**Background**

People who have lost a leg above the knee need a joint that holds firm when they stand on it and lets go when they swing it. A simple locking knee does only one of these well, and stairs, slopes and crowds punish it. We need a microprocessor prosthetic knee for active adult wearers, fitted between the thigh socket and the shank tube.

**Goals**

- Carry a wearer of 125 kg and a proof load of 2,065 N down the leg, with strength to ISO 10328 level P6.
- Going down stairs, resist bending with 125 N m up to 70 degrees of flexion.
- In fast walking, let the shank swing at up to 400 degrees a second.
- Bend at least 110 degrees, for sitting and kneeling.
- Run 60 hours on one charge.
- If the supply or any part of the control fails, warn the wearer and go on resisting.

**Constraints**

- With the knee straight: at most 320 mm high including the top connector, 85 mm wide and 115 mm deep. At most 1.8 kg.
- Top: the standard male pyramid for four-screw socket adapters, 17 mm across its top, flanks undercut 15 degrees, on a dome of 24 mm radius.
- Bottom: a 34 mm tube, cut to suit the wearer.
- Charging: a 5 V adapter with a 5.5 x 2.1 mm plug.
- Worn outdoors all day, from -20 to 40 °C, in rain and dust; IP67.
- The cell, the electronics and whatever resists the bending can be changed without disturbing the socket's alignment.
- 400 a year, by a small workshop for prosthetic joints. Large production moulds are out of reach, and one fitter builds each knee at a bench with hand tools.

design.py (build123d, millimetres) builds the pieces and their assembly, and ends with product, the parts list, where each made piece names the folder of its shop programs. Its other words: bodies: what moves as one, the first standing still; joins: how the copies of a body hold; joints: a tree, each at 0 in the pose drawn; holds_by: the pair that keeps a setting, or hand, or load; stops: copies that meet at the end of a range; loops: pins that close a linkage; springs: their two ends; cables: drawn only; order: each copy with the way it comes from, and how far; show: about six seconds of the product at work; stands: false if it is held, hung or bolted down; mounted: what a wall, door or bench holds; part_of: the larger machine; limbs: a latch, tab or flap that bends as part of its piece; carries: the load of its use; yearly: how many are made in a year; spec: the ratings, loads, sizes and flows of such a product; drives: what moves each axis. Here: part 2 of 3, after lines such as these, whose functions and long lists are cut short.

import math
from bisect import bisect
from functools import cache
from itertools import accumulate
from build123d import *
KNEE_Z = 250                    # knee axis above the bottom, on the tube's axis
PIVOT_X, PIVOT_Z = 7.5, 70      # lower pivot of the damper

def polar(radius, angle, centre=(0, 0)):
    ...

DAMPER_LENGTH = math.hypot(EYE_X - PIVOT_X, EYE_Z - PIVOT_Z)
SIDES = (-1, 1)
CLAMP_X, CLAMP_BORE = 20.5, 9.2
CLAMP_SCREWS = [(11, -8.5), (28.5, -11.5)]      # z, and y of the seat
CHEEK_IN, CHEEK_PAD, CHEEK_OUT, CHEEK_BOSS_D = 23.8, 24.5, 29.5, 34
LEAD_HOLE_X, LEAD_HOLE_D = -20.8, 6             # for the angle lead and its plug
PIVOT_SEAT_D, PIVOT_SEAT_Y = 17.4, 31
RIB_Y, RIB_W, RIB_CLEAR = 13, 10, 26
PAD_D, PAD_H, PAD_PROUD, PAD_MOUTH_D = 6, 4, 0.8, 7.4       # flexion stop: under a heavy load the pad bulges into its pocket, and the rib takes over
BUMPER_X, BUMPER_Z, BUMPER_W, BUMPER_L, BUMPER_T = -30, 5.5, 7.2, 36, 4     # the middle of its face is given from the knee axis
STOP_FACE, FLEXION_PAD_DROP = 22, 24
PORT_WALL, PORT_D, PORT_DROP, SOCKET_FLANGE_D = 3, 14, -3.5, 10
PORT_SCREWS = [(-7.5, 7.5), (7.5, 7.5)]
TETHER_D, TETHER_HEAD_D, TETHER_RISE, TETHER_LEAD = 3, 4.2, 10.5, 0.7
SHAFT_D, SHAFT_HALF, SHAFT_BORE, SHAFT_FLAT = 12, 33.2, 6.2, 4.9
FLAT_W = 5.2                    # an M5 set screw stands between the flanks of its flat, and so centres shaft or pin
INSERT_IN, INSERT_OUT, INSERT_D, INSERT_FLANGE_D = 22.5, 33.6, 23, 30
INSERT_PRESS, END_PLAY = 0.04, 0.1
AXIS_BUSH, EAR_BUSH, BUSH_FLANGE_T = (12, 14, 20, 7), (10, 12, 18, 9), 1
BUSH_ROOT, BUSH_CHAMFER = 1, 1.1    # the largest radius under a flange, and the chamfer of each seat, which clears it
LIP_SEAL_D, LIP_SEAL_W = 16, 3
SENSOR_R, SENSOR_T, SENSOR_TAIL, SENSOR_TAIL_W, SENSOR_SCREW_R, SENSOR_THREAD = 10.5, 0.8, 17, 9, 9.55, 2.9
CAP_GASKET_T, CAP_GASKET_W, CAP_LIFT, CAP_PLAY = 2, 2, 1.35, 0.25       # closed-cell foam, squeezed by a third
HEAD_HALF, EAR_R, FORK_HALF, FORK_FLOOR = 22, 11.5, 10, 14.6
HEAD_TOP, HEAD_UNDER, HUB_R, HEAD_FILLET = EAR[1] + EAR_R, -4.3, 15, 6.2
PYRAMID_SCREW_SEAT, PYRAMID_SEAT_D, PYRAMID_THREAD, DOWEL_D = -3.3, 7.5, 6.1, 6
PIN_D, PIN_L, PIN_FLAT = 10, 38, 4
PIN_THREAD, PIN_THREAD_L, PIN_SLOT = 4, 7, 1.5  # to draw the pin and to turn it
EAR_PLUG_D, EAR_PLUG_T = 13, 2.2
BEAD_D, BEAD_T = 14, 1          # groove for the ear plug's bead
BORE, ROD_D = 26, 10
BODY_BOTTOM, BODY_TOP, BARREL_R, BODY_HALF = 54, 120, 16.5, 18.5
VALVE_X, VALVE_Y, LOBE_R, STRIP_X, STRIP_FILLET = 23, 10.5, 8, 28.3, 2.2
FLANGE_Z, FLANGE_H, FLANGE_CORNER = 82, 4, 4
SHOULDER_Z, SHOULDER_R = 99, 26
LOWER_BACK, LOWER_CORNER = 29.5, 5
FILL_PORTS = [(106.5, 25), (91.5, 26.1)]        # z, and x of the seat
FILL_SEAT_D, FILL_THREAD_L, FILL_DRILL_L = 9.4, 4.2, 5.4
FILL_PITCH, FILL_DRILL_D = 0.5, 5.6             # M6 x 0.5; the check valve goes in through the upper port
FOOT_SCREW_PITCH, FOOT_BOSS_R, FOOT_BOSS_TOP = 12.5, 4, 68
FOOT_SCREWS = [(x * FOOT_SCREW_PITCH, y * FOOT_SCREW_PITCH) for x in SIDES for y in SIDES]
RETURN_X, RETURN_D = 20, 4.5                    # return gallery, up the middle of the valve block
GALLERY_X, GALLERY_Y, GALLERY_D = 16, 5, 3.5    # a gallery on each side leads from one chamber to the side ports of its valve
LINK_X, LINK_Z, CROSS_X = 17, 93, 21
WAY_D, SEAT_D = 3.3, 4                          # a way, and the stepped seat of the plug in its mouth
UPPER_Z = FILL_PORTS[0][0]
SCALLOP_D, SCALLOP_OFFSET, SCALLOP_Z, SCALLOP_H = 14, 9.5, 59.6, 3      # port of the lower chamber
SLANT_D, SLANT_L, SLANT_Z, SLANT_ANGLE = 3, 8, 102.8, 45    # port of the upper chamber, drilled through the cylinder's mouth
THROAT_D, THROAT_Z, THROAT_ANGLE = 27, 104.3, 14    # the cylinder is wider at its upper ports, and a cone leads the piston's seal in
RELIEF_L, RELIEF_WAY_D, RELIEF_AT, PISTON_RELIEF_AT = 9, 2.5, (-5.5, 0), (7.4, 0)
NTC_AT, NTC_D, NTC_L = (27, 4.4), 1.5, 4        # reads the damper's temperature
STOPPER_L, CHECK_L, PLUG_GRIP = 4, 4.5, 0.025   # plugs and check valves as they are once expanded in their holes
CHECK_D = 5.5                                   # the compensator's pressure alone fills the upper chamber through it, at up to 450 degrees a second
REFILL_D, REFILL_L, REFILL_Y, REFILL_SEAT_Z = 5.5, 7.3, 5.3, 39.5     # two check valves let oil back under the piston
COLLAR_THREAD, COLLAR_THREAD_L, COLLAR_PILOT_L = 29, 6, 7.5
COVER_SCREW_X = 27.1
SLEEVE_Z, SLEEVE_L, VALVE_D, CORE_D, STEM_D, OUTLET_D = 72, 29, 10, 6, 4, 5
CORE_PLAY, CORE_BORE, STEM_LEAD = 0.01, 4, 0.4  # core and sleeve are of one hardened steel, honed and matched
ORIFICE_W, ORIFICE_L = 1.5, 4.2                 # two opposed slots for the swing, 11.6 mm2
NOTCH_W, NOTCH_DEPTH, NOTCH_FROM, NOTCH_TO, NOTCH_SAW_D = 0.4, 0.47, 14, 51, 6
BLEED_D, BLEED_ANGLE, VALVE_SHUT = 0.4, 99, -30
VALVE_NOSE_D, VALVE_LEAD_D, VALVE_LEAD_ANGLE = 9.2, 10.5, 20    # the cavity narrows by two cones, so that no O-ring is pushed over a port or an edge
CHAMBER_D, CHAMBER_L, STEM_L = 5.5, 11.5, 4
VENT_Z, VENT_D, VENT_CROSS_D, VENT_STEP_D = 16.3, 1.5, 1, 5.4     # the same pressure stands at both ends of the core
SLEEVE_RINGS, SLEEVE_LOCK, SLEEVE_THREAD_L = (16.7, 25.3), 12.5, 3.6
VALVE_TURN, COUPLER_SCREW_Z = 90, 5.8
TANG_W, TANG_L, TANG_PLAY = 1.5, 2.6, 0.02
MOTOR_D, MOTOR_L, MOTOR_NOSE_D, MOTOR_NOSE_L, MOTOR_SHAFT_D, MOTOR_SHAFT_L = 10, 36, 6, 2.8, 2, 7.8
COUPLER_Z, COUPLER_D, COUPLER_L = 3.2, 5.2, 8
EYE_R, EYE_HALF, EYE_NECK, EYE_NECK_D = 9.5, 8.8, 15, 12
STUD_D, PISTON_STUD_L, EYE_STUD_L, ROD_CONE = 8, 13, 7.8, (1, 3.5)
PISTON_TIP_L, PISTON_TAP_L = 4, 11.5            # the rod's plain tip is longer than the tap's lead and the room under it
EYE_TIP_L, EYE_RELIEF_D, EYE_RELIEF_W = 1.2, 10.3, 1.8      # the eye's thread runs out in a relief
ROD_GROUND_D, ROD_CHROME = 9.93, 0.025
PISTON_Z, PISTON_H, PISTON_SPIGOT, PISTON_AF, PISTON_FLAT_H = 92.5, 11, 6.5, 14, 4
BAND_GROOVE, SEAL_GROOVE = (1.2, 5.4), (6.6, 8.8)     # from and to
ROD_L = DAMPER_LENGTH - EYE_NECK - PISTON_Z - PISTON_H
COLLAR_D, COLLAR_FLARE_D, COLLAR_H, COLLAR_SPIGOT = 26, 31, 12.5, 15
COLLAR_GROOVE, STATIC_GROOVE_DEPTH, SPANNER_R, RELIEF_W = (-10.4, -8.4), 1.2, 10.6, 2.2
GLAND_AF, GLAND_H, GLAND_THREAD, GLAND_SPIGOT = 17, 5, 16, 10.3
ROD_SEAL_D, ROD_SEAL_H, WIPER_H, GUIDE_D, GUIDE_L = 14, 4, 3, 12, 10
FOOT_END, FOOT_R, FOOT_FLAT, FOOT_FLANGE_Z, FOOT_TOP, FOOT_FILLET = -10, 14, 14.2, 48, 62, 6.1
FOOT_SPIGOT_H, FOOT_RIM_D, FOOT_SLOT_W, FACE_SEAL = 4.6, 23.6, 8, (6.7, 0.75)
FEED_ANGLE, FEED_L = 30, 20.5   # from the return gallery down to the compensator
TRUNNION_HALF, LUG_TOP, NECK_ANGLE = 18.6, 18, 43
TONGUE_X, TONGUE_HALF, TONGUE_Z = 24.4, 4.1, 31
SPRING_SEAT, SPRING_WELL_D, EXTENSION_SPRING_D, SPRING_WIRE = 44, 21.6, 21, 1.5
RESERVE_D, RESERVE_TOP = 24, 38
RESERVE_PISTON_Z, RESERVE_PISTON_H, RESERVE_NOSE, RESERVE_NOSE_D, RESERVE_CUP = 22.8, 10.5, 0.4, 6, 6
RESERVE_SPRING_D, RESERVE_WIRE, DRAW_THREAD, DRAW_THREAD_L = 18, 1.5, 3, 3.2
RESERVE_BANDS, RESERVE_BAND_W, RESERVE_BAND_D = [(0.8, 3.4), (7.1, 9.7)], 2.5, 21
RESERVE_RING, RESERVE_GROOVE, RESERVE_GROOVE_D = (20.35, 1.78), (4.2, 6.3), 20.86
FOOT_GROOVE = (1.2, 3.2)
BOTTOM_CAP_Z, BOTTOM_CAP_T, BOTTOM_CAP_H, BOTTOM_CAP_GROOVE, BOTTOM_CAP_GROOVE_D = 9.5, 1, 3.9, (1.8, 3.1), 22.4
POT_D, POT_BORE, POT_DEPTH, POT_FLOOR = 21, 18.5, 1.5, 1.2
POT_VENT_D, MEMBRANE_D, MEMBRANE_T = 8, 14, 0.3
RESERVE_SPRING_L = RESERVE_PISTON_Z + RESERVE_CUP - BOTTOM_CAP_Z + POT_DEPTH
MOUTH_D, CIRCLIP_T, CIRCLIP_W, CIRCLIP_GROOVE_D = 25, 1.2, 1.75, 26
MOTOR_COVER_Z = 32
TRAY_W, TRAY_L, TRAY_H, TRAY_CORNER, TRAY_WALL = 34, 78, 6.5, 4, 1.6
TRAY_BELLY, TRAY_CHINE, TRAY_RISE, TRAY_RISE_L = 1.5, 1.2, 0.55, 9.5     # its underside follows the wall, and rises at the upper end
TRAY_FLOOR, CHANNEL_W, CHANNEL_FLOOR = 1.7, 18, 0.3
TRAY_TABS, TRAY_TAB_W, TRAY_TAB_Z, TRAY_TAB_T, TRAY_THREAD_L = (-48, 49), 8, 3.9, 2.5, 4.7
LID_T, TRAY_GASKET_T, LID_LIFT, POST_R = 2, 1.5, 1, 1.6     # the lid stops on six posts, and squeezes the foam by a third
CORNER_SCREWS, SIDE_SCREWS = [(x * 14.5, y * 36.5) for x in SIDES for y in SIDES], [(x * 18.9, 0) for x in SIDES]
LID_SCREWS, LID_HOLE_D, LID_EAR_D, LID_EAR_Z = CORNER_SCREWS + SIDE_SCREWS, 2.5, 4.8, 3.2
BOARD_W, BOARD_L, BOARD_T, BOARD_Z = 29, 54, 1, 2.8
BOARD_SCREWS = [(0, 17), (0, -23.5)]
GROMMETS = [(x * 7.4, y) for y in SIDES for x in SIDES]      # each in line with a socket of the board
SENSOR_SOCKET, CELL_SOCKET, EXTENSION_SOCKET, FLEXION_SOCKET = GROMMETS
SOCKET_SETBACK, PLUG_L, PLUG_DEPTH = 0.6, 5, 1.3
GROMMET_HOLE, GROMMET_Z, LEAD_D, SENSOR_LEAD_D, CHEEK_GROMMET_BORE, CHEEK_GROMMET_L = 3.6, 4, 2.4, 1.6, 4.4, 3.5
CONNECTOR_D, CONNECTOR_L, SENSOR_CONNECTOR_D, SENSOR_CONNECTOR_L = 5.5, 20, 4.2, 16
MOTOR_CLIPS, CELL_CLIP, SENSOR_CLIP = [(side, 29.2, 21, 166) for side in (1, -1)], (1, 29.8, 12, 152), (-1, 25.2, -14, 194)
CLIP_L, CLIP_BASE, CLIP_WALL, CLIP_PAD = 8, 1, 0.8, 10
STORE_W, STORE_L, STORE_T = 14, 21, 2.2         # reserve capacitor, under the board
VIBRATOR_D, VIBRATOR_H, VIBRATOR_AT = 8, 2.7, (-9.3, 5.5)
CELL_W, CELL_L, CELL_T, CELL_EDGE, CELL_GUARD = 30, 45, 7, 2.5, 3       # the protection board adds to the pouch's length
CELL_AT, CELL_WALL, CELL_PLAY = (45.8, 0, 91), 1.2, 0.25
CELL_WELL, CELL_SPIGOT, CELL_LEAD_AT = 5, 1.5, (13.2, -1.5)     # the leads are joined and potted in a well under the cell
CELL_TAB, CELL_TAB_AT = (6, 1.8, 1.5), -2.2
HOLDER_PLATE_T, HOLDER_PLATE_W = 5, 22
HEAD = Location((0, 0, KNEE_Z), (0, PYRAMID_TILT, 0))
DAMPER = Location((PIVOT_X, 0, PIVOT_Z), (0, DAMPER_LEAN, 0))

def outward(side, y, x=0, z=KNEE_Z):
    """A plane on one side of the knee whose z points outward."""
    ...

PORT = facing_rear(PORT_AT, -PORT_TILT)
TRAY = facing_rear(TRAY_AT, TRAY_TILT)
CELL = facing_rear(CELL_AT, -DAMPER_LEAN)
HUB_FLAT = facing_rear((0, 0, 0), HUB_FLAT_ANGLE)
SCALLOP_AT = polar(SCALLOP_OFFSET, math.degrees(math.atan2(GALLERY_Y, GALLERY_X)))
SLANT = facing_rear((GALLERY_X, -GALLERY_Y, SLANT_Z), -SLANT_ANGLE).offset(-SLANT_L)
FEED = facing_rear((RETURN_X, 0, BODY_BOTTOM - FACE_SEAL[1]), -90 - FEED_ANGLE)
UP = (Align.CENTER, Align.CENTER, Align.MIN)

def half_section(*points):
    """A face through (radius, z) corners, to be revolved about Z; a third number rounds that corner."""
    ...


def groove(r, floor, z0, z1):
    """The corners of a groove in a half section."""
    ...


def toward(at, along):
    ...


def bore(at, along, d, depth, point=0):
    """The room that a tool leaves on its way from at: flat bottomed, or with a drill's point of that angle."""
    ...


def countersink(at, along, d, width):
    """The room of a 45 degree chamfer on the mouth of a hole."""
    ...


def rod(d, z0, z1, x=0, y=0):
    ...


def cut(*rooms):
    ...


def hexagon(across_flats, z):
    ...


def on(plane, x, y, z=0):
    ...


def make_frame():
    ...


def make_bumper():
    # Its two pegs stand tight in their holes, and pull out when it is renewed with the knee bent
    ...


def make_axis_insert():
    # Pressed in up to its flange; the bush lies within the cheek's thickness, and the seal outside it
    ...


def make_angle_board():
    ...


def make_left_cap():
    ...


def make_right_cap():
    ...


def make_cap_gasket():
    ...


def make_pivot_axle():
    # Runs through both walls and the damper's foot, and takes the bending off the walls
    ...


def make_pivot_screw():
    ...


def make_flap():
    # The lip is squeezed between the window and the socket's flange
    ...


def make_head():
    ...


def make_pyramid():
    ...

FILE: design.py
def make_eye_pin():
    r, end = PIN_D / 2 - 0.015, PIN_L / 2
    with BuildPart() as pin:
        revolve(half_section((0, -end), (r - 0.4, -end), (r, -end + 0.8), (r, end - 0.8), (r - 0.4, end), (0, end)), Axis.Z)
        with Locations((PIN_FLAT + 1, 0, 0)):
            Box(2, PIN_D, FLAT_W, mode=Mode.SUBTRACT)
        with Locations((0, 0, end - PIN_SLOT)):
            Box(PIN_D, PIN_SLOT, PIN_SLOT, align=UP, mode=Mode.SUBTRACT)
        cut(rod(PIN_THREAD, end - PIN_THREAD_L, end), bore((0, 0, end), (0, 0, -1), PIN_THREAD - 0.7, PIN_THREAD_L + 1.5, 140))
    return pin.part


def make_ear_plug():
    r, bead = EAR_PLUG_D / 2, BEAD_D / 2 - 0.05
    with BuildPart() as plug:
        revolve(half_section((0, 0), (r - 0.1, 0), (bead, 0.6), (bead, BEAD_T), (r, BEAD_T), (r - 0.04, EAR_PLUG_T), (0, EAR_PLUG_T)), Axis.Z)
    return plug.part


# ================================================================ damper
def eye_blank():
    """The rod eye as turned, about the middle of its pin."""
    with BuildPart() as blank:
        revolve(half_section((0, -EYE_NECK), (EYE_NECK_D / 2, -EYE_NECK), (13.5, -3), (13.5, EYE_R + 0.5), (0, EYE_R + 0.5)), Axis.Z)
    return blank.part


def eye_profile():
    """The rod eye seen along its pin, in the XY plane."""
    with BuildSketch() as sketch:
        with BuildLine():
            ring = ThreePointArc(polar(EYE_R, -15), (0, EYE_R), polar(EYE_R, 195))
            Polyline(ring @ 1, (-EYE_NECK_D / 2 + 0.2, -EYE_NECK), (EYE_NECK_D / 2 - 0.2, -EYE_NECK), ring @ 0)
        make_face()
    return sketch.sketch.face()


def make_rod_eye():
    floor = EYE_STUD_L - EYE_NECK
    with BuildPart() as eye:
        extrude(Plane.XZ * eye_profile(), EYE_HALF, both=True)
        add(eye_blank(), mode=Mode.INTERSECT)
        cut(bore((0, -EYE_HALF, 0), (0, 1, 0), PIN_D, 2 * EYE_HALF), rod(ROD_D, -EYE_NECK, floor), rod(EYE_RELIEF_D, floor - EYE_RELIEF_W, floor),
            bore((0, 0, 0), (1, 0, 0), 5, EYE_R + 1))
    return eye.part


def make_piston_rod():
    # Wiper, seal and bush go on over the cone at the piston's end
    r, stud, top = ROD_GROUND_D / 2, STUD_D / 2, ROD_L + EYE_STUD_L      # before its chrome
    tip = lambda radius, z, way, length: [(0, z), (radius - 0.6, z), (radius - 0.6, z + way * length), (radius, z + way * (length + 0.6))]
    with BuildPart() as piston_rod:
        revolve(half_section(*tip(stud, -PISTON_STUD_L, 1, PISTON_TIP_L), (stud, ROD_CONE[0]), (r, ROD_CONE[1]), *tip(r, top, -1, EYE_TIP_L)[::-1]), Axis.Z)
    return piston_rod.part


def piston_blank():
    """The piston as turned: guide band below, seal above."""
    r, floor, spigot = BORE / 2 - 0.15, PISTON_H - PISTON_STUD_L, EXTENSION_SPRING_D / 2 - SPRING_WIRE - 0.2
    with BuildPart() as blank:
        revolve(half_section((0, -PISTON_SPIGOT), (spigot - 0.4, -PISTON_SPIGOT), (spigot, 0.5 - PISTON_SPIGOT), (spigot, 0), (r - 0.3, 0), (r, 0.3),
                             *groove(r, 11.5, *BAND_GROOVE), *groove(r, 10.55, *SEAL_GROOVE), (r, PISTON_H - 0.3), (r - 0.3, PISTON_H), (0, PISTON_H)), Axis.Z)
        cut(rod(STUD_D, PISTON_H - PISTON_TAP_L, PISTON_H), rod(STUD_D - 1, floor, PISTON_H))
    return blank.part


def make_piston():
    # A spanner on its flats, against the eye's cheeks, tightens both ends of the rod; it carries the upper chamber's relief valve
    with BuildPart() as piston:
        add(piston_blank())
        with Locations(*[(0, side * (PISTON_AF / 2 + 1), -PISTON_SPIGOT) for side in SIDES]):
            Box(PISTON_AF, 2, PISTON_FLAT_H, align=UP, mode=Mode.SUBTRACT)
        cut(rod(SEAT_D, PISTON_H - RELIEF_L, PISTON_H, *PISTON_RELIEF_AT), rod(RELIEF_WAY_D, 0, PISTON_H, *PISTON_RELIEF_AT),
            rod(SEAT_D, -PISTON_SPIGOT, 0, *PISTON_RELIEF_AT))
    return piston.part


def make_collar():
    # Cylinder head; z = 0 lies on the body's top
    r, low, thread = THROAT_D / 2 - 0.03, -COLLAR_SPIGOT, COLLAR_THREAD / 2
    seal = COLLAR_H - GLAND_SPIGOT - ROD_SEAL_H - 0.2
    with BuildPart() as collar:
        revolve(half_section((GUIDE_D / 2, low + 0.3), (GUIDE_D / 2 + 0.3, low), (9, low), (9, low + 3.8), (r - 0.3, low + 3.8), (r, low + 4.2),
                             *groove(r, THROAT_D / 2 - STATIC_GROOVE_DEPTH, *COLLAR_GROOVE), (r, -COLLAR_THREAD_L), (thread - 0.7, -COLLAR_THREAD_L), (thread, -COLLAR_THREAD_L + 0.7),
                             (thread, -RELIEF_W), (thread - 0.7, -1.5), (thread - 0.7, 0), (COLLAR_FLARE_D / 2, 0), (COLLAR_FLARE_D / 2, 1.3, 1),
                             (COLLAR_D / 2, 5.5, 4), (COLLAR_D / 2, COLLAR_H, 0.6), (GLAND_THREAD / 2, COLLAR_H), (GLAND_THREAD / 2, COLLAR_H - 7),
                             (GLAND_THREAD / 2 - 0.5, COLLAR_H - 7), (GLAND_THREAD / 2 - 0.5, seal + 5.2), (ROD_SEAL_D / 2, seal + 4.4), (ROD_SEAL_D / 2, seal),
                             (ROD_D / 2 + 0.15, seal), (ROD_D / 2 + 0.15, low + GUIDE_L), (GUIDE_D / 2, low + GUIDE_L)), Axis.Z)
        for side in SIDES:      # for a pin spanner
            cut(bore((side * SPANNER_R, 0, COLLAR_H), (0, 0, -1), 2, 3, 118))
    return collar.part


def make_gland():
    r, corner = GLAND_THREAD / 2, GLAND_AF / math.sqrt(3)
    with BuildPart() as gland:
        revolve(half_section((ROD_D / 2 + 0.15, -GLAND_SPIGOT), (ROD_SEAL_D / 2 - 0.35, -GLAND_SPIGOT), (ROD_SEAL_D / 2 - 0.05, -GLAND_SPIGOT + 0.3),
                             (ROD_SEAL_D / 2 - 0.05, -6), (r - 0.7, -6), (r, -5.3), (r, -RELIEF_W), (r - 0.7, -1.5), (r - 0.7, 0), (corner + 0.1, 0),
                             (corner + 0.1, GLAND_H - 0.7), (GLAND_AF / 2 + 0.2, GLAND_H), (ROD_SEAL_D / 2, GLAND_H), (ROD_SEAL_D / 2, GLAND_H - WIPER_H),
                             (ROD_D / 2 + 0.15, GLAND_H - WIPER_H)), Axis.Z)
        extrude(hexagon(GLAND_AF, GLAND_H), -GLAND_H - GLAND_SPIGOT, mode=Mode.INTERSECT)
    return gland.part


def body_outline(back, corner, bosses=False):
    """The damper body seen along its axis: the barrel, and the valve block behind it."""
    with BuildSketch() as sketch:
        with BuildLine():
            barrel = ThreePointArc(polar(BARREL_R, 102), (-BARREL_R, 0), polar(BARREL_R, -102))
            shoulder = (BODY_HALF - BARREL_R * math.sin(math.radians(102))) / math.tan(math.radians(12)) + BARREL_R * math.cos(math.radians(102))
            Polyline(barrel @ 1, (shoulder, -BODY_HALF), (back, -BODY_HALF), (back, BODY_HALF), (shoulder, BODY_HALF), barrel @ 0)
        make_face()
        if bosses:
            with Locations((-FOOT_SCREW_PITCH / 2, 0)):
                RectangleRounded(FOOT_SCREW_PITCH + 2 * FOOT_BOSS_R, 2 * (FOOT_SCREW_PITCH + FOOT_BOSS_R) - 0.1, FOOT_BOSS_R)
        if corner:
            fillet(sketch.vertices().group_by(Axis.X)[-1], corner)
    return sketch.sketch.face()


def lobes(z):
    """The section of the two valve lobes, which draw in toward the barrel over the shoulder."""
    shift = math.sqrt(SHOULDER_R ** 2 - max(z - SHOULDER_Z, 0) ** 2) - SHOULDER_R
    with BuildSketch() as sketch:
        with Locations((0, -BODY_HALF)):
            Rectangle(VALVE_X, 2 * BODY_HALF, align=Align.MIN)
        with Locations((0, -VALVE_Y)):
            Rectangle(STRIP_X, 2 * VALVE_Y, align=Align.MIN)
        with Locations(*[(VALVE_X, side * VALVE_Y) for side in SIDES]):
            Circle(LOBE_R)
        fillet(sketch.vertices().filter_by(lambda v: abs(v.X - STRIP_X) < 0.01), STRIP_FILLET)
    return Pos(shift, 0, z) * sketch.sketch.face()


def body_blank():
    """The damper body before its bores."""
    with BuildPart() as block:
        extrude(lobes(FLANGE_Z + FLANGE_H), SHOULDER_Z - FLANGE_Z - FLANGE_H, dir=(0, 0, 1))
        loft([lobes(SHOULDER_Z + (BODY_TOP - SHOULDER_Z) * k / 7) for k in range(8)])
        with Locations((0, 0, BODY_TOP)):
            Box(20, 50, 100, align=(Align.MAX, Align.CENTER, Align.CENTER), mode=Mode.SUBTRACT)
        split(bisect_by=Plane.YZ.offset(10), keep=Keep.TOP)
    with BuildPart() as blank:
        extrude(Pos(0, 0, BODY_BOTTOM) * body_outline(LOWER_BACK, LOWER_CORNER, True), FOOT_BOSS_TOP - BODY_BOTTOM, dir=(0, 0, 1))
        extrude(Pos(0, 0, FOOT_BOSS_TOP) * body_outline(LOWER_BACK, LOWER_CORNER), FLANGE_Z - FOOT_BOSS_TOP, dir=(0, 0, 1))
        extrude(Pos(0, 0, FLANGE_Z) * body_outline(VALVE_X + LOBE_R, FLANGE_CORNER), FLANGE_H, dir=(0, 0, 1))
        extrude(Pos(0, 0, FLANGE_Z + FLANGE_H) * body_outline(10, 0), BODY_TOP - FLANGE_Z - FLANGE_H, dir=(0, 0, 1))
        add(block.part)
    return blank.part


# Cross drillings of the body: where each starts, its direction and depth; each mouth takes a sealing plug
CROSS_WAYS = [
    ((LINK_X, BODY_HALF, LINK_Z), (0, -1, 0), BODY_HALF - GALLERY_Y),       # lower chamber's gallery to flexion valve
    ((CROSS_X, BODY_HALF, UPPER_Z), (0, -1, 0), BODY_HALF + VALVE_Y),       # both valves' outlets to return gallery
    ((LINK_X, -BODY_HALF, LINK_Z), (0, 1, 0), BODY_HALF - GALLERY_Y),       # upper chamber's gallery to extension valve
]
# The two galleries, gun-drilled from below and plugged likewise
GALLERIES = [((GALLERY_X, side * GALLERY_Y, BODY_BOTTOM), (0, 0, 1), top - BODY_BOTTOM) for side, top in ((1, LINK_Z + 2), (-1, SLANT_Z + 0.1))]
THROAT_CONE_Z = THROAT_Z - (THROAT_D - BORE) / 2 / math.tan(math.radians(THROAT_ANGLE))
# The steps of a valve's cavity (diameter, where it ends, the drill's point), and the cones between them
VALVE_CAVITY = [(OUTLET_D, UPPER_Z + 2, 140), (VALVE_NOSE_D, SLEEVE_Z + SLEEVE_L, 0), (VALVE_D, LINK_Z + 2, 140), (VALVE_LEAD_D, SLEEVE_Z + SLEEVE_LOCK + 2, 140)]
VALVE_CONES = [(wide, narrow, z) for (narrow, *_), (wide, z, _) in zip(VALVE_CAVITY[1:], VALVE_CAVITY[2:])]


def make_damper_body():
    up, under, pilot = (0, 0, 1), BODY_BOTTOM, BODY_TOP - COLLAR_PILOT_L
    with BuildPart() as body:
        add(body_blank())
        revolve(half_section((0, under), (BORE / 2 + 0.5, under), (BORE / 2, under + 0.87), (BORE / 2, THROAT_CONE_Z), (THROAT_D / 2, THROAT_Z),
                             (THROAT_D / 2, pilot - 0.87), (COLLAR_THREAD / 2 - 0.5, pilot),
                             (COLLAR_THREAD / 2 - 0.5, BODY_TOP - COLLAR_THREAD_L), (COLLAR_THREAD / 2, BODY_TOP - COLLAR_THREAD_L),
                             (COLLAR_THREAD / 2, BODY_TOP), (0, BODY_TOP)), Axis.Z, mode=Mode.SUBTRACT)
        for side in SIDES:
            at = (VALVE_X, side * VALVE_Y, under)
            cut(*(bore(at, up, d, z - under, tip) for d, z, tip in VALVE_CAVITY),
                *(Solid.make_cone(wide / 2, narrow / 2, (wide - narrow) / 2 / math.tan(math.radians(VALVE_LEAD_ANGLE)), Plane((*at[:2], z))) for wide, narrow, z in VALVE_CONES),
                bore((VALVE_X, side * BODY_HALF, SLEEVE_Z + SLEEVE_LOCK), (0, -side, 0), 3, LOBE_R - 4))
        cut(bore((RETURN_X, 0, under), up, RETURN_D, UPPER_Z - under, 140), bore((*SCALLOP_AT, SCALLOP_Z), up, SCALLOP_D, SCALLOP_H),
            bore(SLANT.origin, SLANT.z_dir, SLANT_D, SLANT_L, 118), bore((*NTC_AT, under), up, NTC_D + 0.1, NTC_L, 140),
            bore((COVER_SCREW_X, 0, under), up, 2.5, 7), *(bore((x, y, under), up, 4, 10.5) for x, y in FOOT_SCREWS))
        for ways, d in ((GALLERIES, GALLERY_D), (CROSS_WAYS, WAY_D)):
            for at, along, depth in ways:
                cut(bore(at, along, d, depth, 118), bore(at, along, SEAT_D, STOPPER_L))
        for z, seat in FILL_PORTS:
            cut(bore((seat, 0, z), (1, 0, 0), FILL_SEAT_D, 8), bore((seat, 0, z), (-1, 0, 0), 6, FILL_THREAD_L), bore((seat, 0, z), (-1, 0, 0), FILL_DRILL_D, FILL_DRILL_L, 140))
        cut(bore((RETURN_X, 0, UPPER_Z), (-1, 0, 0), CHECK_D, 10))
    return body.part


def foot_outline(half, tongue=False):
    """The foot's barrel seen along its axis, with lugs that reach half to each side; their necks let the foot's screws by."""
    root, centre = polar(FOOT_R, NECK_ANGLE), polar(FOOT_R + FOOT_FILLET, NECK_ANGLE)
    with BuildSketch() as sketch:
        Circle(FOOT_R)
        Rectangle(2 * root[0], 2 * TRUNNION_HALF)
        with Locations(*[(x * centre[0], y * centre[1]) for x in SIDES for y in SIDES]):
            Circle(FOOT_FILLET, mode=Mode.SUBTRACT)
        if tongue:
            Rectangle(TONGUE_X, 2 * TONGUE_HALF, align=(Align.MIN, Align.CENTER))
            fillet(sketch.vertices().filter_by(lambda v: v.X < FOOT_R and abs(abs(v.Y) - TONGUE_HALF) < 0.01), FOOT_FILLET)
        Rectangle(60, 2 * half, mode=Mode.INTERSECT)
    return sketch.sketch.face()


def flange_outline():
    size = 2 * (FOOT_SCREW_PITCH + FOOT_BOSS_R)
    with BuildSketch() as sketch:
        RectangleRounded(size, size, FOOT_BOSS_R)
        Rectangle(TONGUE_X, 2 * TONGUE_HALF, align=(Align.MIN, Align.CENTER))
        fillet(sketch.vertices().filter_by(lambda v: abs(v.X - size / 2) < 0.01 and abs(v.Y) < TONGUE_HALF + 1), FOOT_FILLET)
    return sketch.sketch.face()

def make_damper_foot():
    # Closes the cylinder, holds the compensator and carries the lower pivot
    r, top, shoulder = BORE / 2 - 0.03, BODY_BOTTOM, BODY_BOTTOM + FOOT_SPIGOT_H
    with BuildPart() as foot:
        for z0, z1, outline in ((FOOT_END, LUG_TOP, foot_outline(TRUNNION_HALF)), (LUG_TOP, TONGUE_Z, foot_outline(FOOT_FLAT)),
                                (TONGUE_Z, FOOT_FLANGE_Z, foot_outline(FOOT_FLAT, True)), (FOOT_FLANGE_Z, top, flange_outline())):
            extrude(Pos(0, 0, z0) * outline, z1 - z0, dir=(0, 0, 1))
        revolve(half_section((0, top), (r, top), *groove(r, BORE / 2 - STATIC_GROOVE_DEPTH, *(top + z for z in FOOT_GROOVE)), (r, shoulder - 0.4), (r - 0.4, shoulder),
                             (FOOT_RIM_D / 2, shoulder), (FOOT_RIM_D / 2, FOOT_TOP), (0, FOOT_TOP)), Axis.Z)
        cut(rod(SPRING_WELL_D, SPRING_SEAT, FOOT_TOP), rod(RESERVE_D, FOOT_END, RESERVE_TOP), rod(MOUTH_D, FOOT_END, BOTTOM_CAP_Z + BOTTOM_CAP_T),
            bore((0, 0, FOOT_END), (0, 0, 1), RESERVE_D + 0.8, BOTTOM_CAP_Z + BOTTOM_CAP_T - FOOT_END, 60),
            rod(CIRCLIP_GROOVE_D, BOTTOM_CAP_Z - CIRCLIP_T - 0.1, BOTTOM_CAP_Z),
            *(rod(d, z, SPRING_SEAT, 0, side * REFILL_Y) for side in SIDES for d, z in ((SEAT_D, RESERVE_TOP), (REFILL_D, REFILL_SEAT_Z))),
            *(rod(d, z, SPRING_SEAT, *RELIEF_AT) for d, z in ((RELIEF_WAY_D, RESERVE_TOP), (SEAT_D, REFILL_SEAT_Z))),
            bore((0, -TRUNNION_HALF, 0), (0, 1, 0), AXIS_BUSH[1], 2 * TRUNNION_HALF), *(rod(4.3, FOOT_FLANGE_Z, top, x, y) for x, y in FOOT_SCREWS),
            *(countersink((0, side * TRUNNION_HALF, 0), (0, -side, 0), AXIS_BUSH[1], BUSH_CHAMFER) for side in SIDES),
            rod(FACE_SEAL[0], top - FACE_SEAL[1], top, RETURN_X), bore(on(FEED, 0, 0, -1), FEED.z_dir, WAY_D, FEED_L + 1, 118))
        with Locations((0, 0, shoulder)):      # oil passes here when the piston is right down
            Box(BORE, FOOT_SLOT_W, FOOT_TOP, align=UP, mode=Mode.SUBTRACT)
    return foot.part


def make_compensator_piston():
    # While the damper is filled and plugged, an M3 draw screw through the cap's vent holds it 4.3 off its top stop
    r, top, cup, nose = RESERVE_D / 2 - 0.15, RESERVE_PISTON_H, RESERVE_SPRING_D / 2 + 0.25, RESERVE_NOSE_D / 2
    lower, upper = (groove(r, RESERVE_BAND_D / 2, *band) for band in RESERVE_BANDS)
    with BuildPart() as piston:
        revolve(half_section((cup, 0), (r - 0.3, 0), (r, 0.3), *lower, *groove(r, RESERVE_GROOVE_D / 2, *RESERVE_GROOVE), *upper, (r, top - 0.3),
                             (r - 0.3, top), (nose + RESERVE_NOSE, top), (nose, top + RESERVE_NOSE), (0, top + RESERVE_NOSE), (0, RESERVE_CUP),
                             (cup, RESERVE_CUP)), Axis.Z)
        cut(rod(DRAW_THREAD, RESERVE_CUP, RESERVE_CUP + DRAW_THREAD_L), rod(DRAW_THREAD - 0.5, RESERVE_CUP, RESERVE_CUP + DRAW_THREAD_L + 0.8))
    return piston.part


def make_bottom_cap():
    # A pot for the compensator's spring; its spigot seals in the bore, so that air passes only the membrane, and ends the piston's travel
    r, spigot, under, top = MOUTH_D / 2 - 0.1, RESERVE_D / 2 - 0.04, -POT_DEPTH - POT_FLOOR, BOTTOM_CAP_H
    with BuildPart() as cap:
        revolve(half_section((POT_VENT_D / 2, under), (POT_D / 2 - 0.5, under), (POT_D / 2, under + 0.5), (POT_D / 2, 0), (r, 0), (r, BOTTOM_CAP_T),
                             (spigot, BOTTOM_CAP_T), *groove(spigot, BOTTOM_CAP_GROOVE_D / 2, *BOTTOM_CAP_GROOVE), (spigot, top - 0.4), (spigot - 0.2, top),
                             (POT_BORE / 2 + 0.3, top), (POT_BORE / 2, top - 0.3), (POT_BORE / 2, -POT_DEPTH), (POT_VENT_D / 2, -POT_DEPTH)), Axis.Z)
    return cap.part


# How far from the axis the sleeve's window ends, so that the coupler's screw homes on its edges
WINDOW_FLOOR = CHAMBER_D / 2 * math.cos(math.radians(VALVE_TURN / 2) + math.asin(1.6 / CHAMBER_D))
ORIFICE_Z, CORE_ANGLE = LINK_Z - SLEEVE_Z, 90 - VALVE_TURN / 2
SLEEVE_GROOVES = [(SLEEVE_RINGS[0], 1.4, 4.2), (ORIFICE_Z, 4.4, 3.9), (SLEEVE_RINGS[1], 1.4, 3.8)]      # z, width, radius of the floor
STEM_GROOVE = (CHAMBER_L + STEM_L - 2.7, CHAMBER_L + STEM_L - 1.3)


def sleeve_blank():
    r, nose = VALVE_D / 2 - 0.02, VALVE_NOSE_D / 2 - 0.02
    lower, oil, upper = (groove(land, floor, z - width / 2, z + width / 2) for land, (z, width, floor) in zip((r, r, nose), SLEEVE_GROOVES))
    with BuildPart() as blank:
        revolve(half_section((MOTOR_NOSE_D / 2, 0), (r, 0), *lower, *oil[:3], (nose, oil[3][1]), *upper,
                             (nose, SLEEVE_L - 0.6), (nose - 0.3, SLEEVE_L), (CORE_D / 2, SLEEVE_L), (CORE_D / 2, CHAMBER_L + STEM_L),
                             (STEM_D / 2 + STEM_LEAD, CHAMBER_L + STEM_L), (STEM_D / 2, CHAMBER_L + STEM_L - STEM_LEAD * math.sqrt(3)),
                             (STEM_D / 2, CHAMBER_L), (CHAMBER_D / 2, CHAMBER_L), (CHAMBER_D / 2, SLEEVE_THREAD_L), (MOTOR_NOSE_D / 2, SLEEVE_THREAD_L)), Axis.Z)
    return blank.part


def orifice(angle):
    """The room of two opposed slots, which look along that angle."""
    with BuildPart() as room:
        with BuildSketch(Plane((0, 0, ORIFICE_Z), x_dir=(0, 0, 1), z_dir=(*polar(1, angle), 0))):
            SlotOverall(ORIFICE_L, ORIFICE_W)
        extrude(amount=VALVE_D, both=True)
    return room.part


def make_valve_sleeve():
    # Two opposed ports, the homing window and a seat for the lock screw
    with BuildPart() as sleeve:
        add(sleeve_blank())
        cut(orifice(90), bore((0, VALVE_D / 2 - 1, SLEEVE_LOCK), (0, 1, 0), 3.1, 2))
        with Locations((0, WINDOW_FLOOR, COUPLER_SCREW_Z)):
            Box(VALVE_D, VALVE_D, 2, align=(Align.CENTER, Align.MIN, Align.CENTER), mode=Mode.SUBTRACT)
    return sleeve.part


def core_blank():
    r, stem, neck, top, land = (CORE_D - CORE_PLAY) / 2, STEM_D / 2 - 0.04, CHAMBER_L + STEM_L + 0.05, SLEEVE_L - 0.1, VENT_Z + 0.7
    with BuildPart() as blank:
        revolve(half_section((0, CHAMBER_L - TANG_L), (stem, CHAMBER_L - TANG_L), *groove(stem, 1.2, *STEM_GROOVE),
                             (stem, neck), (VENT_STEP_D / 2, neck), (VENT_STEP_D / 2, land), (r, land + 0.3), (r, top), (0, top)), Axis.Z)
        cut(bore((0, 0, top), (0, 0, -1), CORE_BORE, top - ORIFICE_Z + ORIFICE_L / 2 + 0.2, 140), bore((0, 0, top), (0, 0, -1), VENT_D, top - VENT_Z + 0.6, 140))
    return blank.part


def notch_path(turn):
    """The middle of the saw that cuts a metering notch, from the deep end to where it runs out."""
    return [polar((CORE_D + NOTCH_SAW_D) / 2 - NOTCH_DEPTH * (1 - t), CORE_ANGLE + turn + NOTCH_FROM + (NOTCH_TO - NOTCH_FROM) * t) for t in (0, 0.5, 1)]


def make_valve_core():
    # In the sleeve's frame, at 0: on the bleed hole below -36 degrees, shut up to -24, on the notches up to 16, and on the slots from there
    with BuildPart() as core:
        add(core_blank())
        cut(orifice(CORE_ANGLE), bore((*polar(-CORE_D, CORE_ANGLE), VENT_Z), (*polar(1, CORE_ANGLE), 0), VENT_CROSS_D, 2 * CORE_D),
            bore((0, 0, ORIFICE_Z), (*polar(1, CORE_ANGLE + BLEED_ANGLE), 0), BLEED_D, CORE_D))
        with BuildSketch(Plane.XY.offset(ORIFICE_Z)):
            for turn in (0, 180):
                SlotArc(Edge.make_three_point_arc(*notch_path(turn)), NOTCH_SAW_D)
        extrude(amount=NOTCH_W / 2, both=True, mode=Mode.SUBTRACT)
        with Locations(*[(*polar(side * (TANG_W / 2 + 1), CORE_ANGLE), CHAMBER_L - TANG_L) for side in SIDES]):
            Box(2, CORE_D, TANG_L, rotation=(0, 0, CORE_ANGLE), align=UP, mode=Mode.SUBTRACT)
    return core.part


def make_coupler():
    with BuildPart() as coupler:
        Cylinder(COUPLER_D / 2, COUPLER_L, align=UP)
        cut(rod(MOTOR_SHAFT_D + 0.02, 0, COUPLER_L), bore((0, 0, COUPLER_SCREW_Z - COUPLER_Z), (0, 1, 0), 1.6, COUPLER_D))
        with Locations((0, 0, CHAMBER_L - TANG_L - COUPLER_Z - 0.1)):
            Box(TANG_W + TANG_PLAY, 2 * COUPLER_D, COUPLER_L, rotation=(0, 0, CORE_ANGLE), align=UP, mode=Mode.SUBTRACT)
    return coupler.part


def make_motor_cover():
    # Two thimbles over the motors' tails, in the damper's frame
    thimbles = [(VALVE_X, side * VALVE_Y) for side in SIDES]
    with BuildPart() as cover:
        with BuildSketch(Plane.XY.offset(MOTOR_COVER_Z)):
            with Locations(*thimbles):
                Circle(6.15)
            with Locations((TONGUE_X + 0.3, 0)):
                Rectangle(LOWER_BACK - TONGUE_X, 2 * VALVE_Y, align=(Align.MIN, Align.CENTER))
        extrude(amount=BODY_BOTTOM - MOTOR_COVER_Z)
        for x, y in thimbles:
            cut(rod(MOTOR_D + 0.5, MOTOR_COVER_Z + TRAY_WALL, BODY_BOTTOM, x, y), rod(GROMMET_HOLE, MOTOR_COVER_Z, BODY_BOTTOM, x, y))
        with BuildSketch(Plane.XY.offset(MOTOR_COVER_Z + TRAY_WALL)):       # way for the thermistor's wires
            SlotCenterPoint(tuple((a + b) / 2 for a, b in zip(thimbles[1], NTC_AT)), NTC_AT, NTC_D)
        extrude(amount=BODY_BOTTOM, mode=Mode.SUBTRACT)
        cut(rod(2.9, MOTOR_COVER_Z, BODY_BOTTOM, COVER_SCREW_X))
        with Locations((COVER_SCREW_X, 0, MOTOR_COVER_Z)):
            Box(10, 5.4, BODY_BOTTOM - MOTOR_COVER_Z - 5, align=UP, mode=Mode.SUBTRACT)
    return cover.part


# ================================================================ electronics
def tray_corners(reach):
    """The four corners of the tray, as far as reach inside each lid screw."""
    with BuildSketch() as sketch:
        with Locations(*[(x + math.copysign(5 - reach, x), y + math.copysign(5 - reach, y)) for x, y in CORNER_SCREWS]):
            RectangleRounded(10, 10, reach)
        RectangleRounded(TRAY_W, TRAY_L, TRAY_CORNER - 1, mode=Mode.INTERSECT)
    return sketch.sketch


def tray_opening():
    with BuildSketch() as sketch:
        RectangleRounded(TRAY_W - 2 * TRAY_WALL, TRAY_L - 2 * TRAY_WALL, 2)
        add(tray_corners(POST_R + 0.2 + TRAY_WALL), mode=Mode.SUBTRACT)
    return sketch.sketch.face()


def lid_ears():
    with BuildSketch() as sketch:
        SlotCenterToCenter(2 * SIDE_SCREWS[1][0], LID_EAR_D)
    return sketch.sketch.face()


def make_tray():
    with BuildPart() as tray:
        for y, rise in ((-TRAY_L / 2, 0), (TRAY_L / 2 - TRAY_RISE_L, 0), (TRAY_L / 2, TRAY_RISE)):
            with BuildSketch(Plane.XZ.offset(-y)):
                with BuildLine():
                    belly = ThreePointArc((-TRAY_W / 2, rise + TRAY_CHINE), (0, rise - TRAY_BELLY), (TRAY_W / 2, rise + TRAY_CHINE))
                    Polyline(belly @ 1, (TRAY_W / 2, TRAY_H), (-TRAY_W / 2, TRAY_H), belly @ 0)
                make_face()
        loft(ruled=True)
        fillet(tray.edges().filter_by(Axis.Z), TRAY_CORNER - 1)
        with BuildSketch(Plane.XY.offset(TRAY_TAB_Z)):
            with Locations((0, sum(TRAY_TABS) / 2)):
                SlotCenterToCenter(TRAY_TABS[1] - TRAY_TABS[0], TRAY_TAB_W, rotation=90)
            with Locations(*[(0, y) for y in TRAY_TABS]):
                Circle(1.7, mode=Mode.SUBTRACT)
        extrude(amount=TRAY_TAB_T)
        extrude(Pos(0, 0, LID_EAR_Z) * lid_ears(), TRAY_H + LID_LIFT - LID_EAR_Z, dir=(0, 0, 1))
        with Locations((0, 0, TRAY_H)):
            Box(TRAY_W + 0.4, TRAY_L, LID_LIFT, align=UP, mode=Mode.SUBTRACT)
        extrude(Pos(0, 0, TRAY_FLOOR) * tray_opening(), TRAY_H, mode=Mode.SUBTRACT)
        with Locations((0, 0, CHANNEL_FLOOR)):
            Box(CHANNEL_W, BOARD_L, 3, align=UP, mode=Mode.SUBTRACT)
        for x, y in BOARD_SCREWS:
            add(rod(6.4, 0, BOARD_Z, x, y))
            cut(rod(3, BOARD_Z - 3.3, BOARD_Z, x, y))
        with Locations(*[(side * (BOARD_W / 2 + 0.3), 0, TRAY_FLOOR) for side in SIDES]):      # ledges for the board
            Box(2, TRAY_L - 2 * TRAY_CORNER, BOARD_Z - TRAY_FLOOR, align=UP)
        extrude(Pos(0, 0, TRAY_H) * tray_corners(POST_R), LID_LIFT, dir=(0, 0, 1))
        cut(*(rod(1.75, 0, TRAY_H + LID_LIFT, x, y) for x, y in LID_SCREWS))
        cut(*(bore((x, way * TRAY_L / 2, GROMMET_Z), (0, -way, 0), GROMMET_HOLE, TRAY_WALL + 0.1) for x, way in GROMMETS))
    return tray.part


def lid_outline():
    with BuildSketch() as sketch:
        RectangleRounded(TRAY_W, TRAY_L, TRAY_CORNER - 1)
        add(lid_ears())
        fillet(sketch.vertices().filter_by(lambda v: abs(abs(v.X) - TRAY_W / 2) < 0.01 and abs(v.Y) < LID_EAR_D), 1.7)
        with Locations(*LID_SCREWS):
            Circle(LID_HOLE_D / 2, mode=Mode.SUBTRACT)
    return sketch.sketch.face()


def make_tray_gasket():
    with BuildPart() as gasket:
        with BuildSketch():
            RectangleRounded(TRAY_W, TRAY_L, TRAY_CORNER - 1)
        extrude(amount=TRAY_GASKET_T)
        for room in (tray_opening(), tray_corners(POST_R + 0.2)):       # it runs inside the screws
            extrude(room, TRAY_GASKET_T, dir=(0, 0, 1), mode=Mode.SUBTRACT)
    return gasket.part


def make_tray_lid():
    with BuildPart() as lid:
        extrude(lid_outline(), LID_T)
    return lid.part


def make_main_board():
    with BuildPart() as board:
        with BuildSketch():
            RectangleRounded(BOARD_W, BOARD_L, 1.5)
            with Locations(*BOARD_SCREWS):
                Circle(1.2, mode=Mode.SUBTRACT)
        extrude(amount=BOARD_T)
    return board.part


CELL_ROOM = (CELL_W + 2 * CELL_PLAY, CELL_WELL + CELL_GUARD + CELL_L + 0.5 + CELL_SPIGOT, CELL_T + 2 * CELL_PLAY)
ON_FLOOR = (Align.CENTER, Align.MIN, Align.CENTER)
PORT_IN_CELL = Plane(CELL.location.inverse() * PORT.location)


def round_the_cell(grow, y):
    """The section of the cell's room, grown all round, at y along it."""
    with BuildSketch(Plane((0, y, 0), x_dir=(1, 0, 0), z_dir=(0, 1, 0))) as sketch:
        RectangleRounded(CELL_ROOM[0] + 2 * grow, CELL_ROOM[2] + 2 * grow, CELL_EDGE + CELL_PLAY + grow)
    return sketch.sketch.face()


def make_battery_holder():
    """The cell's case, on a plate that carries the charging socket."""
    plate = PORT_IN_CELL.offset(-PORT_WALL)
    with BuildPart() as holder:
        extrude(round_the_cell(CELL_WALL, -CELL_WALL), CELL_ROOM[1] + CELL_WALL)
        fillet(holder.edges().group_by(Axis.Y)[0], CELL_WALL)
        with BuildSketch(plate):
            with Locations((0, 7.5)):
                RectangleRounded(HOLDER_PLATE_W, 39, 3)
        extrude(amount=-HOLDER_PLATE_T)
        extrude(round_the_cell(0, 0), CELL_ROOM[1], mode=Mode.SUBTRACT)
        with Locations(*[(side * CELL_W / 4, 0, 0) for side in SIDES]):     # the cell stands on two ribs
            Box(1.5, CELL_WELL, CELL_ROOM[2] / 2, align=(Align.CENTER, Align.MIN, Align.MIN))
        cut(bore(on(plate, 0, PORT_DROP), -plate.z_dir, 8.2, HOLDER_PLATE_T), bore(on(plate, 0, TETHER_RISE), -plate.z_dir, TETHER_HEAD_D + 1, HOLDER_PLATE_T),
            *(bore(on(plate, x, y), -plate.z_dir, 4, HOLDER_PLATE_T) for x, y in PORT_SCREWS))
        cut(*(bore((side * CELL_LEAD_AT[0], 0, CELL_LEAD_AT[1]), (0, -1, 0), LEAD_D + 0.2, CELL_WALL) for side in SIDES))
    return holder.part


def make_battery_lid():
    with BuildPart() as lid:
        extrude(round_the_cell(CELL_WALL, 0), CELL_WALL)
        fillet(lid.edges().group_by(Axis.Y)[-1], 0.4)
        extrude(round_the_cell(-0.1, 0), -CELL_SPIGOT)
        with Locations((0, CELL_WALL, CELL_TAB_AT)):        # a grip, by which the case is lifted out
            Box(*CELL_TAB, align=ON_FLOOR)
    return lid.part


# ================================================================ standard parts
def ring(inner, outer, height):
    with BuildPart() as part:
        Cylinder(outer / 2, height, align=UP)
        if inner:
            Cylinder(inner / 2, height, align=UP, mode=Mode.SUBTRACT)
    return part.part


def flanged_bush(inner, outer, flange, length):
    """z = 0 is the outer face of its flange."""
    with BuildPart() as part:
        revolve(half_section((inner / 2, 0), (flange / 2, 0), (flange / 2, BUSH_FLANGE_T), (outer / 2, BUSH_FLANGE_T, BUSH_ROOT),
                             (outer / 2, length - 0.6), (outer / 2 - 0.2, length), (inner / 2, length)), Axis.Z)
    return part.part


def o_ring(inner, cord):
    with BuildPart() as part:
        Torus((inner + cord) / 2, cord / 2)
    return part.part


def x_ring(inner, cord):
    with BuildPart() as part:
        with BuildSketch(Plane.XZ), Locations(((inner + cord) / 2, 0)):
            Rectangle(0.75 * cord, 0.75 * cord)
            with GridLocations(0.58 * cord, 0.58 * cord, 2, 2):
                Circle(0.21 * cord)
        revolve(axis=Axis.Z)
    return part.part


def screw(d, length, head, key, point=0.12):
    """head: its corners from the bearing face up; key: across the flats of its socket."""
    tip = (0.2, -length, 0.8 * d) if point is None else (d / 2 - point * d, -length, point * d)
    with BuildPart() as part:
        revolve(half_section((0, -length), tip[:2], (d / 2, tip[2] - length), *head, (0, head[-1][1])), Axis.Z)
        extrude(hexagon(key, head[-1][1]), -0.6 * key, mode=Mode.SUBTRACT)
    return part.part


def cap_screw(d, length):
    r, key = {2.5: (2.25, 2), 4: (3.5, 3), 5: (4.25, 4)}[d]
    return screw(d, length, [(d / 2, 0), (r, 0), (r, 0.9 * d), (r - 0.1 * d, d)], key)


def set_screw(d, length):
    return screw(d, length, [(d / 2, 0)], d / 2)


def pan_screw(d, length, head_d, head_h, point=0.12):
    return screw(d, length, [(d / 2, 0), (head_d / 2, 0), (head_d / 2, head_h / 2), (head_d / 3, head_h)], d / 2, point)


def countersunk_screw(length):
    return screw(3, length, [(1.5, -1.86), (3.36, 0)], 2)


def fill_plug():
    return screw(6, 3, [(3, 0), (4.3, 0), (4.3, 1.2), (3.6, 1.9)], 3)


def gearmotor():
    with BuildPart() as motor:
        add(rod(MOTOR_D, -MOTOR_L, 0))
        add(rod(MOTOR_NOSE_D, 0, MOTOR_NOSE_L))
        cut(rod(MOTOR_SHAFT_D + 0.06, -4, MOTOR_NOSE_L))
    return motor.part


def gearmotor_shaft():
    with BuildPart() as shaft:
        add(rod(MOTOR_SHAFT_D, -3.95, MOTOR_SHAFT_L))
        with Locations((0, 0.75, COUPLER_Z + 0.5)):
            Box(3, 1, 6, align=(Align.CENTER, Align.MIN, Align.MIN), mode=Mode.SUBTRACT)
    return shaft.part


def check_valve(d, length):
    """Lets oil pass along +z."""
    with BuildPart() as valve:
        r, size = (d + PLUG_GRIP) / 2, d / 4
        revolve(half_section((size, 0), (r, 0), (r, length), (1.6 * size, length), (1.6 * size, 1.5 * size), (size, 0.9 * size)), Axis.Z)
        with Locations((0, 0, 1.5 * size)):
            Sphere(1.25 * size, rotation=(0, 0, 90))
    return valve.part


def split_ring(inner, outer, height, gap):
    with BuildPart() as part:
        add(ring(inner, outer, height))
        with Locations((outer / 2, 0)):
            Box(outer / 2, gap, height, align=UP, mode=Mode.SUBTRACT)
    return part.part


def grommet(wall):
    r, inner = GROMMET_HOLE / 2, LEAD_D
    with BuildPart() as part:
        revolve(half_section((inner / 2, -0.8), (r + 0.4, -0.8), (r + 0.4, 0), (r, 0), (r, wall), (r + 0.4, wall), (r + 0.4, wall + 0.8),
                             (inner / 2, wall + 0.8)), Axis.Z)
    return part.part


def push_in_grommet():
    r, inner = LEAD_HOLE_D / 2, CHEEK_GROMMET_BORE / 2
    with BuildPart() as part:
        revolve(half_section((inner, -CHEEK_GROMMET_L), (r, -CHEEK_GROMMET_L), (r, 0), (r + 0.4, 0), (r + 0.4, 0.8), (inner, 0.8)), Axis.Z)
    return part.part


def clip(d, length):
    """Holds a round of that size along z, and opens toward +x; its base looks toward -y."""
    with BuildPart() as part:
        with BuildSketch():
            Circle(d / 2 + CLIP_WALL)
            with Locations((0, -d / 2)):
                Rectangle(d + 2 * CLIP_WALL + 0.8, CLIP_BASE, align=(Align.CENTER, Align.MAX))
            Circle(d / 2 - 0.02, mode=Mode.SUBTRACT)
            Rectangle(d, 0.85 * d, align=(Align.MIN, Align.CENTER), mode=Mode.SUBTRACT)
        extrude(amount=length / 2, both=True)
    return part.part


def reserve_capacitor():
    with BuildPart() as part:
        Box(STORE_W, STORE_L, STORE_T, align=UP)
    return part.part


def charging_socket():
    with BuildPart() as socket:
        revolve(half_section((0, -13), (3.25, -13), (3.25, -8), (4, -8), (4, 0), (SOCKET_FLANGE_D / 2, 0), (SOCKET_FLANGE_D / 2, 2), (2.9, 2),
                             (2.9, -7), (1, -7), (1, 1), (0, 1)), Axis.Z)
    return socket.part


def threaded_insert(d, length):
    with BuildPart() as insert:
        add(rod(d + 1, -length, 0))
        cut(rod(d, -length, 0))
    return insert.part


def plug(ways):
    with BuildPart() as housing:
        with Locations((0, 0, 1.4)):
            Box(ways + 1, PLUG_L - PLUG_DEPTH, 2.8, align=ON_FLOOR)
        with Locations((0, -PLUG_DEPTH, 1.45)):
            Box(ways + 0.5, PLUG_DEPTH, 1.3, align=ON_FLOOR)
    return housing.part


def socket_nut():
    with BuildPart() as nut:
        extrude(hexagon(10, 0), 2)
        cut(rod(8, 0, 2))
    return nut.part


def cell():
    with BuildPart() as pouch:
        with Locations((0, CELL_GUARD)):
            Box(CELL_W, CELL_L, CELL_T, align=ON_FLOOR)
        fillet(pouch.edges().filter_by(Axis.Y), CELL_EDGE)
        Box(CELL_W - 5, CELL_GUARD, CELL_T - 2, align=ON_FLOOR)
    return pouch.part


def make_extension_spring():
    return ring(EXTENSION_SPRING_D - 2 * SPRING_WIRE, EXTENSION_SPRING_D, PISTON_Z - SPRING_SEAT)


def make_compensator_spring():
    return ring(RESERVE_SPRING_D - 2 * RESERVE_WIRE, RESERVE_SPRING_D, RESERVE_SPRING_L)


# ================================================================ assembly
def in_damper(z, x=0, y=0):
    return DAMPER * Pos(x, y, z)


def on_axis(side, y):
    return outward(side, y).location


def in_socket(x, way):
    return TRAY.location * Pos(x, way * (BOARD_L / 2 - SOCKET_SETBACK), BOARD_Z + BOARD_T) * Rot(0, 0, 90 - 90 * way)


def on_wall(place, d, mouth):
    """The middle of a clip for a round of size d."""
    side, y, x, z = place
    return Plane((x, side * (y - CLIP_BASE - d / 2), z), x_dir=mouth, z_dir=Vector(mouth).cross(Vector(0, -side, 0))).location


FLIP = Rot(180, 0, 0)
EYE = in_damper(DAMPER_LENGTH)
VALVES = [in_damper(SLEEVE_Z, VALVE_X, side * VALVE_Y) * Rot(0, 0, 90 - side * 90) for side in (1, -1)]     # flexion, extension
SHAFT = HEAD * Plane((0, 0, 0), x_dir=HUB_FLAT.z_dir, z_dir=(0, -1, 0)).location
COLLAR_TOP = BODY_TOP + COLLAR_H
# A finger reaches each connector through the rear opening; no two have the same ways and key
CLIPS = [on_wall(place, CONNECTOR_D, (0, 0, 1)) for place in (*MOTOR_CLIPS, CELL_CLIP)]     # flexion motor, extension motor, cell
ANGLE_CLIP = on_wall(SENSOR_CLIP, SENSOR_CONNECTOR_D, (1, 0, 0))

if __name__ == "__main__":
    axis_insert, cap_gasket, pivot_screw, ear_plug = make_axis_insert(), make_cap_gasket(), make_pivot_screw(), make_ear_plug()
    sleeve, core, coupler = make_valve_sleeve(), make_valve_core(), make_coupler()
    stopper, pad, lock_screw = ring(0, SEAT_D + PLUG_GRIP, STOPPER_L), ring(0, PAD_D, PAD_H), set_screw(3, 4)
    connector, relief_valve = ring(0, CONNECTOR_D, CONNECTOR_L), check_valve(SEAT_D, RELIEF_L)
    assembly = Compound(children=[
        Location() * make_frame(),  # Frame-1
        toward((CLAMP_X, *CLAMP_SCREWS[0][::-1]), (0, -1, 0)) * cap_screw(5, 20),  # Clamp screw-1
        toward((CLAMP_X, *CLAMP_SCREWS[1][::-1]), (0, -1, 0)) * cap_screw(5, 25),  # Long clamp screw-1
        *[on_axis(side, INSERT_IN) * axis_insert for side in SIDES],  # Axis insert
        *[on_axis(side, INSERT_OUT - LIP_SEAL_W) * ring(SHAFT_D - 0.2, LIP_SEAL_D, LIP_SEAL_W) for side in SIDES],  # Lip seal
        *[on_axis(side, HEAD_HALF + END_PLAY) * flanged_bush(*AXIS_BUSH) for side in SIDES],  # Knee bush
        Pos(BUMPER_X, 0, KNEE_Z + BUMPER_Z - BUMPER_T) * make_bumper(),  # Bumper-1
        *[toward((-STOP_FACE, side * RIB_Y, KNEE_Z - FLEXION_PAD_DROP), (-1, 0, 0)) * pad for side in SIDES],  # Stop pad
        outward(1, 0, PIVOT_X, PIVOT_Z).location * make_pivot_axle(),  # Pivot axle-1
        *[outward(side, PIVOT_SEAT_Y, PIVOT_X, PIVOT_Z).location * pivot_screw for side in SIDES],  # Pivot screw
        outward(-1, CHEEK_OUT, LEAD_HOLE_X).location * push_in_grommet(),  # Cheek grommet-1
        on_axis(-1, INSERT_OUT) * make_angle_board(),  # Angle board-1
        *[on_axis(-1, INSERT_OUT + SENSOR_T) * Pos(0, side * SENSOR_SCREW_R) * pan_screw(1.6, 3, 3.2, 1.3) for side in SIDES],  # Sensor screw
        *[on_axis(-1, y) * cap_gasket for y in (CHEEK_OUT, -CHEEK_OUT - CAP_GASKET_T)],  # Cap gasket
        on_axis(-1, CHEEK_OUT) * make_left_cap(),  # Left cap-1
        on_axis(1, CHEEK_OUT) * make_right_cap(),  # Right cap-1
        PORT.location * make_flap(),  # Flap-1

        TRAY.location * make_tray(),  # Tray-1
        TRAY.location * Pos(0, 0, BOARD_Z) * make_main_board(),  # Main board-1
        *[TRAY.location * Pos(x, y, BOARD_Z + BOARD_T) * pan_screw(2, 4, 4, 1.6) for x, y in BOARD_SCREWS],  # Board screw
        *[TRAY.location * Pos(x, y, BOARD_Z) * threaded_insert(2, 3) for x, y in BOARD_SCREWS],  # Board insert
        *[in_socket(*socket) * plug(6) for socket in (CELL_SOCKET, EXTENSION_SOCKET)],  # Plug
        in_socket(*FLEXION_SOCKET) * plug(8),  # Flexion plug-1
        in_socket(*SENSOR_SOCKET) * plug(4),  # Sensor plug-1
        TRAY.location * Pos(*VIBRATOR_AT, BOARD_Z + BOARD_T) * ring(0, VIBRATOR_D, VIBRATOR_H),  # Vibrator-1
        TRAY.location * Pos(0, 0, BOARD_Z - STORE_T) * reserve_capacitor(),  # Reserve capacitor-1
        *[TRAY.location * toward((x, way * TRAY_L / 2, GROMMET_Z), (0, -way, 0)) * grommet(TRAY_WALL) for x, way in GROMMETS],  # Grommet
        TRAY.location * Pos(0, 0, TRAY_H) * make_tray_gasket(),  # Tray gasket-1
        TRAY.location * Pos(0, 0, TRAY_H + LID_LIFT) * make_tray_lid(),  # Tray lid-1

        *[TRAY.location * Pos(x, y, TRAY_H + LID_LIFT + LID_T) * pan_screw(2.2, 8, 4.2, 1.8, None) for x, y in LID_SCREWS],  # Lid screw
        *[TRAY.location * Pos(0, y, TRAY_TAB_Z + TRAY_TAB_T) * pan_screw(3, 6, 5.7, 1.65) for y in TRAY_TABS],  # Tray screw
        CELL.location * make_battery_holder(),  # Battery holder-1
        CELL.location * Pos(0, CELL_WELL) * cell(),  # Battery-1
        CELL.location * Pos(0, CELL_ROOM[1]) * make_battery_lid(),  # Battery lid-1
        PORT.location * Pos(0, PORT_DROP, -PORT_WALL) * charging_socket(),  # Charging socket-1
        PORT.location * Pos(0, PORT_DROP, -PORT_WALL - HOLDER_PLATE_T - 2) * Rot(0, 0, 30) * socket_nut(),  # Socket nut-1
        *[PORT.location * Pos(x, y, -PORT_WALL) * threaded_insert(3, 4) for x, y in PORT_SCREWS],  # Threaded insert
        *[PORT.location * Pos(x, y) * countersunk_screw(8) for x, y in PORT_SCREWS],  # Holder screw
        *[place * clip(CONNECTOR_D, CLIP_L) for place in CLIPS],  # Connector clip
        CLIPS[0] * Pos(0, 0, -CONNECTOR_L / 2) * connector,  # Flexion connector-1
        CLIPS[1] * Pos(0, 0, -CONNECTOR_L / 2) * connector,  # Connector-1
        CLIPS[2] * Pos(0, 0, -CONNECTOR_L / 2) * connector,  # Cell connector-1
        ANGLE_CLIP * clip(SENSOR_CONNECTOR_D, CLIP_L),  # Sensor clip-1
        ANGLE_CLIP * Pos(0, 0, -SENSOR_CONNECTOR_L / 2) * ring(0, SENSOR_CONNECTOR_D, SENSOR_CONNECTOR_L),  # Sensor connector-1

        HEAD * make_head(),  # Head-1
        HEAD * Pos(0, 0, HEAD_TOP) * make_pyramid(),  # Pyramid-1
        HEAD * Pos(0, 0, HEAD_TOP - 6.5) * ring(0, DOWEL_D, 12),  # Pyramid dowel-1
